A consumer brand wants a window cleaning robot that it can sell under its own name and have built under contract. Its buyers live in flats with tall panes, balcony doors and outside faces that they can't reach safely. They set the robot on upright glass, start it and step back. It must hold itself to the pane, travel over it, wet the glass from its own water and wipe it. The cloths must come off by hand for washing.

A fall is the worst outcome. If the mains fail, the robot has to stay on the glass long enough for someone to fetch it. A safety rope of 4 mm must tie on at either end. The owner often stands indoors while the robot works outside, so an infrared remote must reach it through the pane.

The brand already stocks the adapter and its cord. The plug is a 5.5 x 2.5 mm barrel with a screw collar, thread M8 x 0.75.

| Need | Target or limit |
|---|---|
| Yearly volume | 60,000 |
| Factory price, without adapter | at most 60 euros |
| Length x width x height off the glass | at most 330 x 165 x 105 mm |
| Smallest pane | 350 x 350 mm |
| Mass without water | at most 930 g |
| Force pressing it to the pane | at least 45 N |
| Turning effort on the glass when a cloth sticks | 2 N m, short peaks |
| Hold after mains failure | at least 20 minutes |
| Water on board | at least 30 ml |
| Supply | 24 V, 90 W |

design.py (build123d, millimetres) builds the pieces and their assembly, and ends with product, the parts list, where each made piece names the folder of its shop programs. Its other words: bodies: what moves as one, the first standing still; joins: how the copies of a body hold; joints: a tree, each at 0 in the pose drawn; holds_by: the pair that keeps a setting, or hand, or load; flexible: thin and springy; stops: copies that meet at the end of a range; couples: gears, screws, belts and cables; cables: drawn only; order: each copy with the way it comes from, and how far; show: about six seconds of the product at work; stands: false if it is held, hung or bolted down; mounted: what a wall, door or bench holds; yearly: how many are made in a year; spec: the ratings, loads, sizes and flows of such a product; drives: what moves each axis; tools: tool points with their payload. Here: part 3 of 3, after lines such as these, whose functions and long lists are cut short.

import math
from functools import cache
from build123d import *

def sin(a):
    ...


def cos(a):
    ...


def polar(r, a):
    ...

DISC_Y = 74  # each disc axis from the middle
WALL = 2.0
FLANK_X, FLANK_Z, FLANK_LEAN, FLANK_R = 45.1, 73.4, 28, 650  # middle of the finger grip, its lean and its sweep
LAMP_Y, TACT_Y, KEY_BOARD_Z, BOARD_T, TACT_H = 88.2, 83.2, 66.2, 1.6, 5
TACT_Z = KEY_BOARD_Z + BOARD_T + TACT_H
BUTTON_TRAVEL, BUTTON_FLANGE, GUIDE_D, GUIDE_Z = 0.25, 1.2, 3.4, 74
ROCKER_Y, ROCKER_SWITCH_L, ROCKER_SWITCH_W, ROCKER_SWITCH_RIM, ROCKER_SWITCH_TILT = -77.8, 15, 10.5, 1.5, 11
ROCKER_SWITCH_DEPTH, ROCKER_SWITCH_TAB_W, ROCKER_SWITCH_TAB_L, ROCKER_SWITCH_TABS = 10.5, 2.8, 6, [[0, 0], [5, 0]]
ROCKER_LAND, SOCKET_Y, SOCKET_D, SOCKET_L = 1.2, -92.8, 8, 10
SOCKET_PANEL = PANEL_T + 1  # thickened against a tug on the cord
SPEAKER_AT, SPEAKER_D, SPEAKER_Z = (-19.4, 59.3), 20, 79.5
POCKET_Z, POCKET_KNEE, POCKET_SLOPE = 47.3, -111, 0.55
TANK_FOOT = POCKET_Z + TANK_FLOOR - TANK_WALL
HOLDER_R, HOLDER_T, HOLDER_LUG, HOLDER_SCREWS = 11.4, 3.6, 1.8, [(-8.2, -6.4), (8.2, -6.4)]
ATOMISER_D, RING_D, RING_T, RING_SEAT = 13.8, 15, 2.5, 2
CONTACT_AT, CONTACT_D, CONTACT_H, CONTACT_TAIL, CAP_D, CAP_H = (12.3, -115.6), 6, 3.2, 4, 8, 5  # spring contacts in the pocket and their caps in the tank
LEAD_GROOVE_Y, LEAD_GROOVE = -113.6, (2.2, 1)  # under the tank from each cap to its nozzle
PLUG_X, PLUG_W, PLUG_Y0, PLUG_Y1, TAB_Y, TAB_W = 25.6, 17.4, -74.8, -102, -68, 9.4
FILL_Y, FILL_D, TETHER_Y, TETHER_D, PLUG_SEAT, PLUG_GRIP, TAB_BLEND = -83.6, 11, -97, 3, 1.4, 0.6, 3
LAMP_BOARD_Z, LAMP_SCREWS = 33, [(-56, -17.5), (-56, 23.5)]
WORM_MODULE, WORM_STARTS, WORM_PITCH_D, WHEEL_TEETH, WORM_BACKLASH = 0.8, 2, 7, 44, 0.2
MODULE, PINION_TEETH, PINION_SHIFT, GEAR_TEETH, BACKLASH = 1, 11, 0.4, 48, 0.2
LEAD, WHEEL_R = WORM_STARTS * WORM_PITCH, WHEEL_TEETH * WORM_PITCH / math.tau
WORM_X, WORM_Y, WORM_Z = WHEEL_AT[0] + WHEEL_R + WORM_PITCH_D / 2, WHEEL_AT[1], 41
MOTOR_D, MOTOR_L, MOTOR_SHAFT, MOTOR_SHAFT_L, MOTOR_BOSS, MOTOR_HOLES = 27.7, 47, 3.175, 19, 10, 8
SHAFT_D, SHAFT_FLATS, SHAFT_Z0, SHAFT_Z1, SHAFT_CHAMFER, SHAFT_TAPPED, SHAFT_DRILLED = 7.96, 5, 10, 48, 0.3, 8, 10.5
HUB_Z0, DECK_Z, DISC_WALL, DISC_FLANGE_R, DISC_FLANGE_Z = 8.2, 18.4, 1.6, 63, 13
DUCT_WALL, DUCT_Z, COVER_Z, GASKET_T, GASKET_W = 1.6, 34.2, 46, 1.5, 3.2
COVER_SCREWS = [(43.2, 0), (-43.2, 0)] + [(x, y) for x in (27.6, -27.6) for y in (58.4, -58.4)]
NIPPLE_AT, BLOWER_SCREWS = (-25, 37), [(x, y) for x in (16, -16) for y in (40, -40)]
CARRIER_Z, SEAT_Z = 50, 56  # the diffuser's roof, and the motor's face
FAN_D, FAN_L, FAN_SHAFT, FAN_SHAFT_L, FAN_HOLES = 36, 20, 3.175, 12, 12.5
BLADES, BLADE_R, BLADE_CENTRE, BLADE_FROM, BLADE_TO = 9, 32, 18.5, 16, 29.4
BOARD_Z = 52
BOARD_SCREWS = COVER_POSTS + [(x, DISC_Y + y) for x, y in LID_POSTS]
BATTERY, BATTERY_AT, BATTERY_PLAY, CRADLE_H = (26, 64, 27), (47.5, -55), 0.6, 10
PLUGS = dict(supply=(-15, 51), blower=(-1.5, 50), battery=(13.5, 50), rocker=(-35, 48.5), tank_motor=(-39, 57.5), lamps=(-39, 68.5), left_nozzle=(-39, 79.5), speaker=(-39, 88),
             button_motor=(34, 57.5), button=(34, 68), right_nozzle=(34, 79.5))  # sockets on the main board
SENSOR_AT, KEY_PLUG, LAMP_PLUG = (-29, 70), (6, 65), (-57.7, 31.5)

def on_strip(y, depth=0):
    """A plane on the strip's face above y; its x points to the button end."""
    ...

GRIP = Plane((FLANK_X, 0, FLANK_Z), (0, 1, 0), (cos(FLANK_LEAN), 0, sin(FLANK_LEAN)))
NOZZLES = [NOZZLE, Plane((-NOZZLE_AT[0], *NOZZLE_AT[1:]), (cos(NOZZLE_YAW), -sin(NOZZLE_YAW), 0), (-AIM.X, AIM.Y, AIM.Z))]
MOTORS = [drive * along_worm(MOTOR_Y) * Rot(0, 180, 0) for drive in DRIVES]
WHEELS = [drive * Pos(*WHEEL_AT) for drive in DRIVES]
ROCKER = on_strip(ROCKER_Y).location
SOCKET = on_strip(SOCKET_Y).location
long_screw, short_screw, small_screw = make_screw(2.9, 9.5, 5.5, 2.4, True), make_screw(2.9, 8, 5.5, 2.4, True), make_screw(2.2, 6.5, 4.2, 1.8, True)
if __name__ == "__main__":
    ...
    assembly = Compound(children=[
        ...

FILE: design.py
        *[Pos(*at, BOARD_Z + BOARD_T) * small_screw for at in BOARD_SCREWS],  # Main board screw
    ])


def made(folder, material, finish, **more):
    return {"folder": folder, "material": material, "finish": finish, **more}


def copies(name, first, last=None):
    return [f"{name}-{k}" for k in range(first, (last or first) + 1)]


def put(names, way=None, travel=20):
    names = [names] if isinstance(names, str) else names
    return {"put": names, "from": list(way), "travel": travel} if way else {"put": names}


def thread(male, d, pitch, start, end):
    return {"male": male, "d": d, "pitch": pitch, "from": list(start), "to": list(end)}


def lead(d, colour, *points):
    """A cable on the body, through these points."""
    path = [Vector(p) for p in points]
    ways = [((b - p).normalized() + (p - a).normalized()).normalized() for a, p, b in zip([2 * path[0] - path[1], *path], path, [*path[1:], 2 * path[-1] - path[-2]])]
    return {"d": d, "finish": colour, "through": [["body", list(p), list(w)] for p, w in zip(path, ways)]}


def harness(d, colours, first, last, *points, side=None):
    """Cores side by side along these points; first and last are the steps from pin to pin at its two ends, side the way they lie between."""
    first, last = Vector(first), Vector(last)
    ways = [first, *[Vector(side or first)] * (len(points) - 4), last]
    steps = [first, *[way.normalized() * 1.3 * d for way in ways], last]
    return [lead(d, colour, *[Vector(p) + step * (k - (len(colours) - 1) / 2) for p, step in zip(points, steps)]) for k, colour in enumerate(colours)]


def plug(name, rise=0, dx=0, dy=0):
    return PLUGS[name][0] + dx, PLUGS[name][1] + dy, BOARD_Z + BOARD_T + 6 + rise


def motor_wire(n, pole):
    """From a motor's terminal, away from the can's end."""
    return [tuple((MOTORS[n] * Pos(x, pole * y, -MOTOR_L - z)).position) for x, y, z in ((0, 9, 2.6), (-2, 7.5, 7))]


def nozzle_lead(n):
    """From an atomiser's edge down the tank's face, and along the groove under it to the contact cap."""
    side, start = 1 - 2 * n, [tuple((NOZZLES[n].location * Pos(0, v, w - HOLDER_T)).position) for v, w in ((-ATOMISER_D / 2, 1.55), (-10, 1.4))]
    return [*start, *[(side * x, y, z) for x, y, z in ((28.6, -112.8, 48.6), (25, LEAD_GROOVE_Y, TANK_FOOT + 0.45), (21, LEAD_GROOVE_Y, TANK_FOOT + 0.45), (15.8, LEAD_GROOVE_Y, TANK_FOOT + 0.45))]]


def drive_steps(n):
    out, back = ((0, s, 0) for s in ((-1, 1) if n == 1 else (1, -1)))
    return [
        {"group": f"motor {n}", "steps": [put([f"Drive motor-{n}", f"Drive motor shaft-{n}"]), put(f"Worm-{n}", back, 25)]},
        {"group": f"lid {n}", "steps": [put(f"Gear lid-{n}"), put(f"Top bush-{n}", DOWN)]},
        {"group": f"drive {n}", "steps": [
            put(f"Gear case-{n}"), put(f"Bush-{n}", DOWN), put(f"Wheel pin-{n}", UP, 30), put(f"Thrust washer-{n + 2}", UP, 25),
            put(f"Output shaft-{n}", UP, 45), put(f"Output gear-{n}", UP, 25), put(f"Worm wheel-{n}", UP, 25),
            {**put(f"@motor {n}", out, 35), "lead": LEAD, "at": list(MOTORS[n - 1].position)}, put(copies("Motor screw", 2 * n - 1, 2 * n), back, 45),
            put(f"@lid {n}", UP, 30), put(copies("Lid screw", 3 * n - 2, 3 * n), UP)]},
    ]


def disc_steps(n):
    return [
        {"group": f"disc {n}", "steps": [put(f"Disc-{n}"), put(f"Felt seal-{n}", UP)]},
        put(f"Thrust washer-{n}", DOWN), put(f"@disc {n}", DOWN), put(f"Disc washer-{n}", DOWN), put(f"Disc screw-{n}", DOWN),
        {"group": f"pad {n}", "steps": [put(f"Pad ring-{n}"), {"put": [f"Pad-{n}"], "in_place": "opened"}]},  # its elastic hem is stretched over the ring, and gives way to the disc's flange
        put(f"@pad {n}", DOWN, 25),
    ]


def nozzle_steps(n):
    way = NOZZLES[n - 1].z_dir
    return [
        {"group": f"atomiser {n}", "steps": [put(f"Atomiser ring-{n}"), put(f"Atomiser-{n}", way, 6)]},
        {"group": f"nozzle {n}", "steps": [put(f"Nozzle holder-{n}"), put(f"@atomiser {n}", -way, 8)]},
        put(f"@nozzle {n}", DOWN, 30), put(copies("Nozzle screw", 2 * n - 1, 2 * n), way), put(f"Contact cap-{n}", DOWN),
    ]


UP, DOWN = (0, 0, 1), (0, 0, -1)
WHITE, GREY, DARK, BLACK, SMOKED = "#f4f4f6 plastic", "#7b7c7e plastic", "#3a3b3d plastic", "#1c1c1e plastic", "#1e2a33 smoked clear"
RED, INK, IVORY, YELLOW, BLUE = (f"{colour} plastic" for colour in ("red", "black", "white", "yellow", "blue"))
DRIVE_MOTOR = "brushed DC motor 395, 27.7 x 47, rated 24 V 0.9 A, 8600 rpm free, stall 0.098 N m at 3.8 A, two ball bearings, shaft 3.175 x 19, lead with PH plug"
BLOWER_MOTOR = "flat brushless motor 36 x 20 with driver, PWM input and speed signal, 12 to 24 V 60 W, supply limited to 2.5 A, 2100 rpm/V regulated up to 24000 rpm, 0.015 N m rated, 0.02 N m peak, two ball bearings"
POWER_SWITCH = "rectangular rocker switch 15 x 10.5, cut-out 13.5 x 8.5, 1-pole, 3 A"
LOUDSPEAKER = "small loudspeaker 20 x 4, 8 ohm, 0.5 W"
START_SWITCH = "tactile switch 6 x 6 x 5, surface mount, 3.5 N"
TURNING = ["Disc", "Felt seal", "Pad ring", "Pad", "Disc screw", "Disc washer", "Thrust washer", "Output shaft", "Output gear"]
CARRIED = {  # what the body carries, by its number of copies
    1: ["Base", "Band", "Shell", "Strip", "Button board", "Start switch", "Speaker", "Speaker cone", "Speaker gasket", "Speaker terminals", "Power switch", "Power socket", "Socket nut", "Tank lid", "Tank tub",
        "Fill plug", "Vent patch", "Window", "Lamp board", "Duct cover", "Duct gasket", "Blower housing", "Blower motor", "Battery tape", "Battery", "Battery pad", "Main board"],
    2: ["Vent", "Button board screw", "Nozzle holder", "Atomiser ring", "Atomiser", "Contact socket", "Contact cap", "Tank screw", "Lamp board screw", "Gear case", "Gear lid", "Bush", "Top bush", "Wheel pin", "Drive motor"],
    3: ["Blower motor screw"], 4: ["Nozzle screw", "Motor screw", "Blower screw", "Main board screw"], 6: ["Shell screw", "Lid screw", "Case screw", "Cover screw"],
}
SWING, DISC_SPEED, DISC_RATED, DISC_PEAK = 30, 420, 1.4, 2.3
BLOWER_SPEED, BLOWER_RATED, BLOWER_PEAK = 135000, 0.015, 0.02
SIDES = {1: "button", 2: "tank"}
CONTACT_FOOT = POCKET_Z - WALL - CONTACT_TAIL
SOCKET_TAGS = [tuple((SOCKET * Pos(x, 0, -SOCKET_PANEL - 11)).position) for x in (2.2, -2.2)]
SWITCH_TAGS = [tuple((ROCKER * Pos(*tab, -ROCKER_SWITCH_DEPTH - ROCKER_SWITCH_TAB_L)).position) for tab in ROCKER_SWITCH_TABS]

product = {
    "name": "R3 window cleaning robot",
    "yearly": 60000,
    "pieces": {
        "Base": made("base", "ABS", GREY),
        "Band": made("band", "ABS", DARK),
        "Shell": made("shell", "ABS", WHITE),
        "Strip": made("strip", "PC", BLACK, flexible=True),
        "Vent": made("vent", "ABS", GREY),
        "Start button": made("start_button", "ABS", BLACK),
        "Light guide": made("light_guide", "PC", "#5fd0e0 clear"),
        "Window": made("window", "PC", "#141416 smoked clear"),
        "Button cushion": made("button_cushion", "foam", "grey foam"),
        "Tank lid": made("tank_lid", "PC", SMOKED),
        "Tank tub": made("tank_tub", "PC", "#2b4c58 plastic"),
        "Fill plug": made("fill_plug", "silicone", "#2a2a2c rubber"),
        "Nozzle holder": made("nozzle_holder", "PBT-GF30", BLACK),
        "Atomiser ring": made("atomiser_ring", "silicone", "#2a2a2c rubber"),
        "Gear case": made("gear_case", "PA6-GF30", BLACK),
        "Gear lid": made("gear_lid", "PA6-GF30", BLACK),
        "Worm": made("worm", "brass C360", "brass"),
        "Worm wheel": made("worm_wheel", "acetal (POM)", "white plastic"),
        "Output gear": made("output_gear", "PA6", "ivory plastic"),
        "Output shaft": made("output_shaft", "stainless steel 303", "stainless steel", threads=[thread(False, 3, 0.5, (0, 0, SHAFT_Z0), (0, 0, SHAFT_Z0 + SHAFT_TAPPED))]),
        "Disc": made("disc", "ABS", DARK),
        "Felt seal": made("felt_seal", "foam", "grey foam"),  # closed-cell EPDM sponge, 20 kPa at a quarter's squeeze, laminated with 0.08 mm of PTFE film
        "Pad ring": made("pad_ring", "PP", BLACK),
        "Pad": made("pad", "fabric", "#bcbddb fabric"),
        "Duct cover": made("duct_cover", "ABS", BLACK),
        "Duct gasket": made("duct_gasket", "foam", "grey foam"),
        "Blower housing": made("blower_housing", "PA6-GF30", BLACK),
        "Impeller hub": made("impeller_hub", "aluminium 6061-T4", "aluminium", set=True),
        "Impeller plate": made("impeller_plate", "aluminium 5052-H32", "aluminium"),
        "Impeller shroud": made("impeller_shroud", "aluminium 5052-H32", "aluminium"),
        "Impeller blade": made("impeller_blade", "aluminium 5052-H32", "aluminium", set=True),
        "Battery tape": made("battery_tape", "foam", "grey foam"),
        "Battery pad": made("battery_pad", "foam", "grey foam"),
        "Main board": made("main_board", "FR4", "green"),
        "Button board": made("button_board", "FR4", "green"),
        "Lamp board": made("lamp_board", "FR4", "green"),
        "Drive motor": {"bought": DRIVE_MOTOR, "material": "steel", "finish": "zinc steel", "grams": 92, "threads": [thread(False, 2.5, 0.45, (x, 0, 0), (x, 0, -3)) for x in (MOTOR_HOLES, -MOTOR_HOLES)]},
        "Drive motor shaft": {"bought": DRIVE_MOTOR, "material": "steel", "finish": "steel", "grams": 4.2},
        "Wheel pin": {"bought": "ISO2338 4x22"},
        "Blower motor": {"bought": BLOWER_MOTOR, "material": "steel", "finish": "zinc steel", "grams": 68, "threads": [thread(False, 2.5, 0.45, (*polar(FAN_HOLES, a), 0), (*polar(FAN_HOLES, a), -4.5)) for a in (0, 120, 240)]},
        "Blower motor shaft": {"bought": BLOWER_MOTOR, "material": "steel", "finish": "steel", "grams": 2},
        "Battery": {"bought": "lithium-ion pack 4S 14.8 V 1000 mAh, 5 A, with protection and balancing board, resettable fuse and 10k thermistor, 64 x 27 x 26", "material": "plastic", "finish": "#1f56c4 plastic", "grams": 93},
        "Speaker": {"bought": LOUDSPEAKER, "material": "zinc steel", "finish": "zinc steel", "grams": 2.4},
        "Speaker cone": {"bought": LOUDSPEAKER, "material": "paper or polyester film", "finish": "black", "grams": 0.08, "flexible": True},
        "Speaker gasket": {"bought": LOUDSPEAKER, "material": "grey board", "finish": "grey", "grams": 0.04},
        "Speaker terminals": {"bought": LOUDSPEAKER, "material": "epoxy board with solder pads", "finish": "green", "grams": 0.01},
        "Atomiser": {"bought": "piezo mesh atomiser plate 13.8 x 0.65, 110 kHz, 1.5 W, 15 micron mist", "material": "stainless steel", "finish": "stainless steel", "grams": 0.5},
        "Power switch": {"bought": POWER_SWITCH, "material": "pa66", "finish": "black plastic", "grams": 1.4},
        "Power switch rocker": {"bought": POWER_SWITCH, "material": "pa66", "finish": "black plastic", "grams": 0.5},
        "Start switch": {"bought": START_SWITCH, "material": "pa6", "finish": "black plastic", "grams": 0.25},
        "Start switch plunger": {"bought": START_SWITCH, "material": "pom", "finish": "grey plastic", "grams": 0.03},
        "Power socket": {"bought": "threaded DC barrel socket 5.5 x 2.5, M8 x 0.75, 24 V 5 A", "material": "brass", "finish": "chrome", "grams": 4, "threads": [thread(True, 8, 0.75, (0, 0, 0), (0, 0, SOCKET_L))]},
        "Socket nut": {"bought": "flanged panel nut M8x0.75, hexagon 10", "material": "brass", "finish": "chrome", "grams": 1.7, "threads": [thread(False, 8, 0.75, (0, 0, 0), (0, 0, 3.5))]},
        "Bush": {"bought": "flanged sintered bush 8 x 12 x 8, flange 16 x 2", "material": "sintered bronze SINT-A50, oil-soaked", "finish": "bronze, brass-coloured", "grams": 4.48},
        "Top bush": {"bought": "flanged plain bush 6 x 8 x 6, flange 12, plastic", "material": "filled pa6 with solid lubricant", "finish": "dark grey plastic", "grams": 0.28},
        "Thrust washer": {"bought": "shim ring 8 x 14 x 0.5, steel, DIN 988", "material": "steel strip, cold rolled", "finish": "steel", "grams": 0.41},
        "Contact socket": {"bought": "sealed spring-pin socket, 2-pole, 6 mm, potted to IP67, 125 V 1 A, lead with PH plug", "material": "pa66", "finish": "black plastic", "grams": 0.5},
        "Contact cap": {"bought": "contact cap for a 6 mm spring-pin socket, 2-pole, concentric, potted, 125 V 1 A", "material": "pa66", "finish": "black plastic", "grams": 0.25},
        "Vent patch": {"bought": "self-adhesive ePTFE vent patch 6 x 0.3, oleophobic, water-tight to 0.3 bar", "material": "membrane on a polyester carrier", "finish": "white", "grams": 0.01},
        "Disc washer": {"bought": "ISO7089 M3"},
        "Disc screw": {"bought": "ISO7045 M3x8"},  # this and the motors' screws have a locking patch on the thread
        **{name: {"bought": "ISO7045 M2.5x5"} for name in ("Motor screw", "Blower motor screw")},
        "Shell screw": {"bought": "TAPPING 2.9x9.5", "finish": "blackened steel"},
        **{name: {"bought": "TAPPING 2.9x8"} for name in ("Lid screw", "Case screw", "Cover screw", "Blower screw")},
        **{name: {"bought": "TAPPING 2.2x6.5"} for name in ("Tank screw", "Nozzle screw", "Main board screw", "Button board screw", "Lamp board screw")},
    },
    "bodies": {
        **{f"{SIDES[n]} disc": [f"{name}-{n}" for name in TURNING] for n in (2, 1)},
        "body": [copy for count, names in CARRIED.items() for name in names for copy in copies(name, 1, count)] + copies("Thrust washer", 3, 4),
        **{f"{side} wheel": [f"Worm wheel-{n}"] for n, side in SIDES.items()},
        **{f"{side} worm": [f"Worm-{n}", f"Drive motor shaft-{n}"] for n, side in SIDES.items()},
        "impeller": ["Blower motor shaft-1", "Impeller hub-1", "Impeller plate-1", "Impeller shroud-1", *copies("Impeller blade", 1, BLADES)],
        "start button": ["Start button-1", "Light guide-1", "Button cushion-1", "Start switch plunger-1"],
        "rocker": ["Power switch rocker-1"],
    },

    "joins": [
        ["Strip-1", "Shell-1", "glue"], ["Speaker gasket-1", "Shell-1", "glue"], ["Power switch-1", "Shell-1", "snap"], ["Window-1", "Base-1", "glue"],
        ["Light guide-1", "Start button-1", "glue"], ["Button cushion-1", "Start switch plunger-1", "glue"], ["Start switch-1", "Button board-1", "solder"],
        ["Tank tub-1", "Tank lid-1", "weld"], ["Fill plug-1", "Tank lid-1", "snap"], ["Vent patch-1", "Tank lid-1", "glue"],  # the tank is laser-welded through its clear lid
        ["Duct gasket-1", "Duct cover-1", "glue"], ["Battery tape-1", "Base-1", "glue"], ["Battery-1", "Battery tape-1", "glue"], ["Battery pad-1", "Battery-1", "glue"],
        ["Impeller hub-1", "Blower motor shaft-1", "press"], ["Impeller hub-1", "Impeller plate-1", "stake"],
        *[[blade, plate, "stake"] for blade in copies("Impeller blade", 1, BLADES) for plate in ("Impeller plate-1", "Impeller shroud-1")],
        *[[f"{inner}-{n}", f"{outer}-{n}", "press"] for n in SIDES for inner, outer in (("Bush", "Gear case"), ("Wheel pin", "Gear case"), ("Top bush", "Gear lid"))],
        *[join for n in SIDES for join in ([f"Contact socket-{n}", "Shell-1", "glue"], [f"Contact cap-{n}", "Tank tub-1", "glue"])],
        *[join for n in SIDES for join in ([f"Vent-{n}", "Shell-1", "weld"], [f"Worm-{n}", f"Drive motor shaft-{n}", "press"], [f"Felt seal-{n}", f"Disc-{n}", "glue"], [f"Pad ring-{n}", f"Disc-{n}", "snap"])],
    ],
    "joints": [
        {"name": "tank disc", "type": "hinge", "on": "tank disc", "moves": "body", "at": [0, -DISC_Y, DECK_Z], "axis": [0, 0, -1]},
        {"name": "button disc", "type": "hinge", "on": "body", "moves": "button disc", "at": [0, DISC_Y, DECK_Z], "axis": [0, 0, 1]},
        *[{"name": f"{side} wheel", "type": "hinge", "on": "body", "moves": f"{side} wheel", "at": list((WHEELS[n - 1] * Pos(0, 0, WORM_Z)).position), "axis": [0, 0, 1]} for n, side in SIDES.items()],
        *[{"name": f"{side} worm", "type": "hinge", "on": "body", "moves": f"{side} worm", "at": list(MOTORS[n - 1].position), "axis": [0, 2 * n - 3, 0]} for n, side in SIDES.items()],
        {"name": "blower", "type": "hinge", "on": "body", "moves": "impeller", "at": [0, 0, SEAT_Z], "axis": [0, 0, 1]},
        {"name": "start", "type": "slide", "on": "body", "moves": "start button", "at": [0, TACT_Y, TACT_Z], "axis": [0, 0, -1], "range": [0, BUTTON_TRAVEL]},  # the cushion gives 0.4 first
        {"name": "power", "type": "hinge", "on": "body", "moves": "rocker", "at": list((ROCKER * Pos(0, 0, ROCKER_SWITCH_RIM / 2)).position), "axis": [-1, 0, 0], "range": [0, 22], "holds_by": ["Power switch rocker-1", "Power switch-1"]},
    ],
    "stops": [{"joint": "start", "at": 0, "between": ["Start button-1", "Shell-1"]}, {"joint": "start", "at": BUTTON_TRAVEL, "between": ["Start switch plunger-1", "Start switch-1"]}],
    "couples": [couple for n, side in SIDES.items() for couple in (
        {"follows": f"{side} wheel", "drive": f"{side} disc", "ratio": -GEAR_TEETH / PINION_TEETH, "between": [f"Worm wheel-{n}", f"Output gear-{n}"]},
        {"follows": f"{side} worm", "drive": f"{side} wheel", "ratio": WHEEL_TEETH / WORM_STARTS, "between": [f"Worm-{n}", f"Worm wheel-{n}"]})],
    # Each disc: at 70 rpm the motor gives 0.021 N m, a fifth of its stall torque, on 0.9 A; x 96 x 0.7 efficiency, greased. The two take turns, and the
    # blower's exhaust sweeps their cans. The bridge's limit of 1.4 A sets the peak. The gears yield to a hand; at rest the two pads hold each other.
    # Each suction chamber is shut by its disc's wall, by the rim on the cloth and by the seal under the base. Some 1.8 l/s a pad seeps through the pile and 0.2 past the seal.
    # At 22500 rpm the blower gives 2.5 kPa at these 4 l/s, besides 0.9 l/s past its neck: 51 N on two circles of 114 mm, the middle of the land that rim and ring press.
    # That takes 0.01 N m, 29 W and 12 V, which the battery gives for 20 minutes. The winding gives 0.0045 N m/A; its driver's limit of 4.7 A, 2.5 A from 24 V, sets the peak.
    # The controller holds that pressure by the blower's speed. The impeller is balanced on its motor to G6.3 by nibbling the plate's rim
    "drives": [
        *[{"joint": f"{side} disc", "by": [f"Drive motor-{n}", f"Drive motor shaft-{n}"], "rated": DISC_RATED, "peak": DISC_PEAK, "speed": DISC_SPEED} for n, side in SIDES.items()],
        {"joint": "blower", "by": ["Blower motor-1", "Blower motor shaft-1"], "rated": BLOWER_RATED, "peak": BLOWER_PEAK, "speed": BLOWER_SPEED},
    ],
    "tools": [{"on": "Pad-1", "at": [0, DISC_Y, 0], "payload_kg": 0}, {"on": "Tank tub-1", "at": [0, -110, 58], "payload_kg": 0.03}],  # the wiping pad, and the water
    # Rails: 24 V 3.75 A from the outside adapter, through the socket, a 4 A fuse and a damping capacitor; 14.8 V from the battery, which takes over through a diode when that fails;
    # 5 V 1.5 A and 3.3 V 0.4 A made on the main board. The rocker carries 1 mA: it works the transistor that joins both sources to the motors' rail.
    # Each drive motor (1.4 A peak) has a DRV8870 bridge, the blower (2.5 A peak) its own driver with PWM and speed lines, each atomiser a class E stage,
    # the speaker an amplifier. The robot draws 2.5 A in use; a shunt and comparator hold the sum to 3.5 A by turning the bridges down, never the blower.
    # The battery charges at 0.3 A whenever the adapter is in; the lamps show it, and the robot won't start on a low one. The start button pauses discs and spray.
    "cables": [
        lead(1.8, RED, SOCKET_TAGS[0], (-1, -80, 58), (-13, -60, 58), (-22, -30, 62), (-25, 0, 64), (-21, 28, 71), (-17.5, 45, 72), plug("supply", 5, -2)),
        lead(1.8, INK, SOCKET_TAGS[1], (0, -82.5, 55), (-11, -59, 56), (-19.5, -29, 61), (-22.5, 0, 63), (-18, 28, 71), (-13.5, 45, 72), plug("supply", 5, 2)),
        lead(1, IVORY, SWITCH_TAGS[0], (-3, -69, 62.5), (-18, -58, 63.5), (-31, -30, 63), (-35.5, 0, 62), (-36.5, 28, 63), (-36, 44, 65.5), plug("rocker", 0, -1)),
        lead(1, IVORY, SWITCH_TAGS[1], (-3, -64.5, 64), (-17, -56.5, 64), (-29.5, -29.5, 63.5), (-34, 0, 62.5), (-35, 28, 63), (-34, 44, 65.5), plug("rocker", 0, 1)),
        *harness(1.4, (RED, INK, IVORY), (2, 0, 0), (2.5, 0, 0), (BATTERY_AT[0], BATTERY_AT[1] + BATTERY[1] / 2, 46), (47, -18, 47), (42, -4, 53), (33, 13, 58), (22, 29, 63), (14.5, 44, 68), plug("battery", 1)),
        *harness(1.4, (RED, INK, BLUE, YELLOW), (2.5, 0, 0), (2.5, 0, 0), (0, FAN_D / 2 + 4, SEAT_Z + 4.5), (0, 29, 62), (-1, 44, 68), plug("blower", 1)),
        *[lead(1.3, colour, *motor_wire(0, k), (47 - 2 * k, 11.5, 52), (45 - k, 22, 58.5), (39 - 0.7 * k, 37, 63 + 0.6 * k), (35, 49.5, 67.5 + 0.8 * k), (34, 56 + 0.8 * k, 65 + 0.5 * k), plug("button_motor", 0, 0, k)) for colour, k in ((RED, -1), (INK, 1))],
        *[lead(1.3, colour, *motor_wire(1, k), (-47 + 2 * k, -2, 46), (-45.5 + k, 22, 52), (-42 + 0.7 * k, 39, 61 + 0.6 * k), (-39.5, 49.5, 67.5 + 0.8 * k), (-39, 56 + 0.8 * k, 65 + 0.5 * k), plug("tank_motor", 0, 0, k)) for colour, k in ((RED, -1), (INK, 1))],
        *[core for n, nozzle in enumerate(NOZZLES) for core in harness(0.7, (INK, RED), nozzle.x_dir * 0.9, (0, 0.9 - 1.8 * n, 0), *nozzle_lead(n), side=(0.4, 1 - 2 * n, 0))],
        # the leads of all that sits in the shell are long enough to plug in with the shell tilted up
        *harness(0.8, (RED, INK), (1.5, 0, 0), (0, 2, 0), (*CONTACT_AT, CONTACT_FOOT), (13, -114, 36), (19, -106, 36), (24, -98, 44), (25, -87, 51), (26, -40, 62), (28, 0, 66), (29, 40, 67), (29, 62, 66), (30.5, 73, 67), (33.3, 78.5, 64.5), plug("right_nozzle"), side=(1, 0, 1)),
        *harness(0.8, (INK, RED), (1.5, 0, 0), (0, 2, 0), (-CONTACT_AT[0], CONTACT_AT[1], CONTACT_FOOT), (-11, -114, 36), (-3, -109, 36), (3, -104, 43), (0, -97.5, 51.5), (-14, -78, 53), (-27, -45, 57), (-30, 0, 58.5), (-31.5, 28, 67),
                 (-33.5, 50, 70), (-34.5, 68, 69), (-37.5, 77, 66), plug("left_nozzle"), side=(1, 0, 1)),
        *[lead(1, colour, (SPEAKER_AT[0] + k, SPEAKER_AT[1] + 6.15, SPEAKER_Z - 3.3), (-20 + k, 70, 72), (-19.5 + k, 86, 68), (-19 + k, 97, 64), (-25, 102 + k, 62), (-31 - k, 98, 63.5), (-36.5 - 0.5 * k, 91 + k, 65), plug("speaker", 0, 0, k))
          for colour, k in ((RED, 1), (INK, -1))],
        *harness(1, (BLUE, IVORY, INK), (2, 0, 0), (0, 2, 0), (*KEY_PLUG, KEY_BOARD_Z + BOARD_T + 6), (6.5, 62, 78.5), (10, 50, 81), (17, 38, 81), (27, 38, 79), (32, 52, 75), (34, 65, 68), plug("button"), side=UP),
        *harness(0.8, (IVORY, INK, RED, YELLOW, BLUE), (1, 0, 0), (0, -2, 0), (*LAMP_PLUG, LAMP_BOARD_Z + BOARD_T + 4.3), (-56.5, 34, 47), (-51, 52, 53), (-47.5, 64, 58.5), (-44, 67.5, 64.5), (-40.3, 68.5, 64.5), plug("lamps"), side=(1, -1, 0)),
        lead(3.4, "clear silicone", (*NIPPLE_AT, COVER_Z + 6), (-25, 37.5, 61), (-25.5, 41, 69.5), (-26.5, 50, 74.5), (-27.5, 58.5, 74.3), (-28.5, 65, 71.5), (-29, 68.5, 67), (*SENSOR_AT, BOARD_Z + BOARD_T + 9)),  # tube to the pressure sensor; it is stretched over both nipples
    ],
    "order": [
        *drive_steps(1), *drive_steps(2),
        put("Base-1"), put("Window-1", UP), put("Lamp board-1", UP), put(copies("Lamp board screw", 1, 2), UP),
        {"group": "cover", "steps": [put("Duct cover-1"), put("Duct gasket-1", DOWN)]},
        put("@cover", UP, 40), put(copies("Cover screw", 1, len(COVER_SCREWS)), UP, 40),
        put(["@drive 1"], UP, 40), put(["@drive 2"], UP, 40), put(copies("Case screw", 1, 6), DOWN),
        {"group": "impeller", "steps": [put("Impeller plate-1"), put("Impeller hub-1", DOWN), put(copies("Impeller blade", 1, BLADES), DOWN), put("Impeller shroud-1", DOWN)]},  # in a jig that centres the neck on the hub
        {"group": "blower", "steps": [put("Blower housing-1"), put(["Blower motor-1", "Blower motor shaft-1"], UP), put(copies("Blower motor screw", 1, 3), DOWN), put("@impeller", DOWN)]},
        put("@blower", UP, 30), put(copies("Blower screw", 1, 4), UP, 30),
        put("Battery tape-1", UP, 30), put("Battery-1", UP, 40), put("Battery pad-1", UP), put("Main board-1", UP, 30), put(copies("Main board screw", 1, 4), UP, 30),
        {"group": "button", "steps": [put("Start button-1"), put("Light guide-1", DOWN)]},
        {"group": "button board", "steps": [put("Button board-1"), put(["Start switch-1", "Start switch plunger-1"], UP), put("Button cushion-1", UP)]},
        {"group": "shell", "steps": [
            put("Shell-1"), *[{"put": [f"Vent-{n}"], "path": [[-8 * s * cos(FLANK_LEAN), 0, -8 * sin(FLANK_LEAN)], [0, 0, -60]]} for n, s in ((1, 1), (2, -1))],
            put("Strip-1", UP), put(["Power switch-1", "Power switch rocker-1"], on_strip(ROCKER_Y).z_dir, 25),
            {"put": ["Power socket-1"], "path": [list(on_strip(SOCKET_Y).z_dir * -13), [0, 0, -45]]}, put("Socket nut-1", on_strip(SOCKET_Y).z_dir), put(copies("Contact socket", 1, 2), DOWN),
            put(["Speaker-1", "Speaker cone-1", "Speaker gasket-1", "Speaker terminals-1"], DOWN, 50), put("@button", DOWN, 50), put("@button board", DOWN, 45), put(copies("Button board screw", 1, 2), DOWN, 45)]},
        put("Band-1", UP, 60), put("@shell", UP, 55), put(copies("Shell screw", 1, 6), DOWN, 30),
        *disc_steps(1), *disc_steps(2),
        {"group": "tank lid", "steps": [put("Tank lid-1"), put("Vent patch-1", DOWN)]},
        {"group": "tank", "steps": [put("Tank tub-1"), put("@tank lid", UP, 40), *nozzle_steps(1), *nozzle_steps(2), put("Fill plug-1", UP)]},
        put("@tank", UP, 50), put(copies("Tank screw", 1, 2), UP, 30),
    ],
    "show": [
        {"move": {"power": 22}, "seconds": 0.3}, {"move": {"start": BUTTON_TRAVEL}, "seconds": 0.2}, {"move": {"start": 0, "blower": 720}, "seconds": 0.4, "steady": True},
        *[{"move": {"tank disc": SWING * side, "button disc": DISC_SPEED * side, "blower": 720 + 1800 * time}, "seconds": seconds, "steady": True} for side, seconds, time in ((1, 1, 1), (-1, 2, 3), (1, 2, 5), (0, 1, 6))],
    ],
    "stands": False, "mounted": ["Pad-2"],  # nothing is bolted: suction holds both pads to an upright pane, and at rest it stands on them
    "spec": {
        "size": [148, 295, 95], "grams": 930, "volts": 24, "watts": 90,
        "loads": [{"joint": f"{side} disc", "newton_metres": DISC_PEAK} for side in SIDES.values()],
        "flows": [
            *[{"of": "air", "bar": 0.025, "in": [0, s * (DISC_Y - 30), 10], "out": list((GRIP.location * Pos(0, 0, -3)).position)} for s in (1, -1)],
            *[{"of": "water", "bar": 0.006, "in": [PLUG_X, FILL_Y, 69], "out": list(nozzle.offset(-HOLDER_T - 0.5).origin)} for nozzle in NOZZLES],
        ],
    },
}
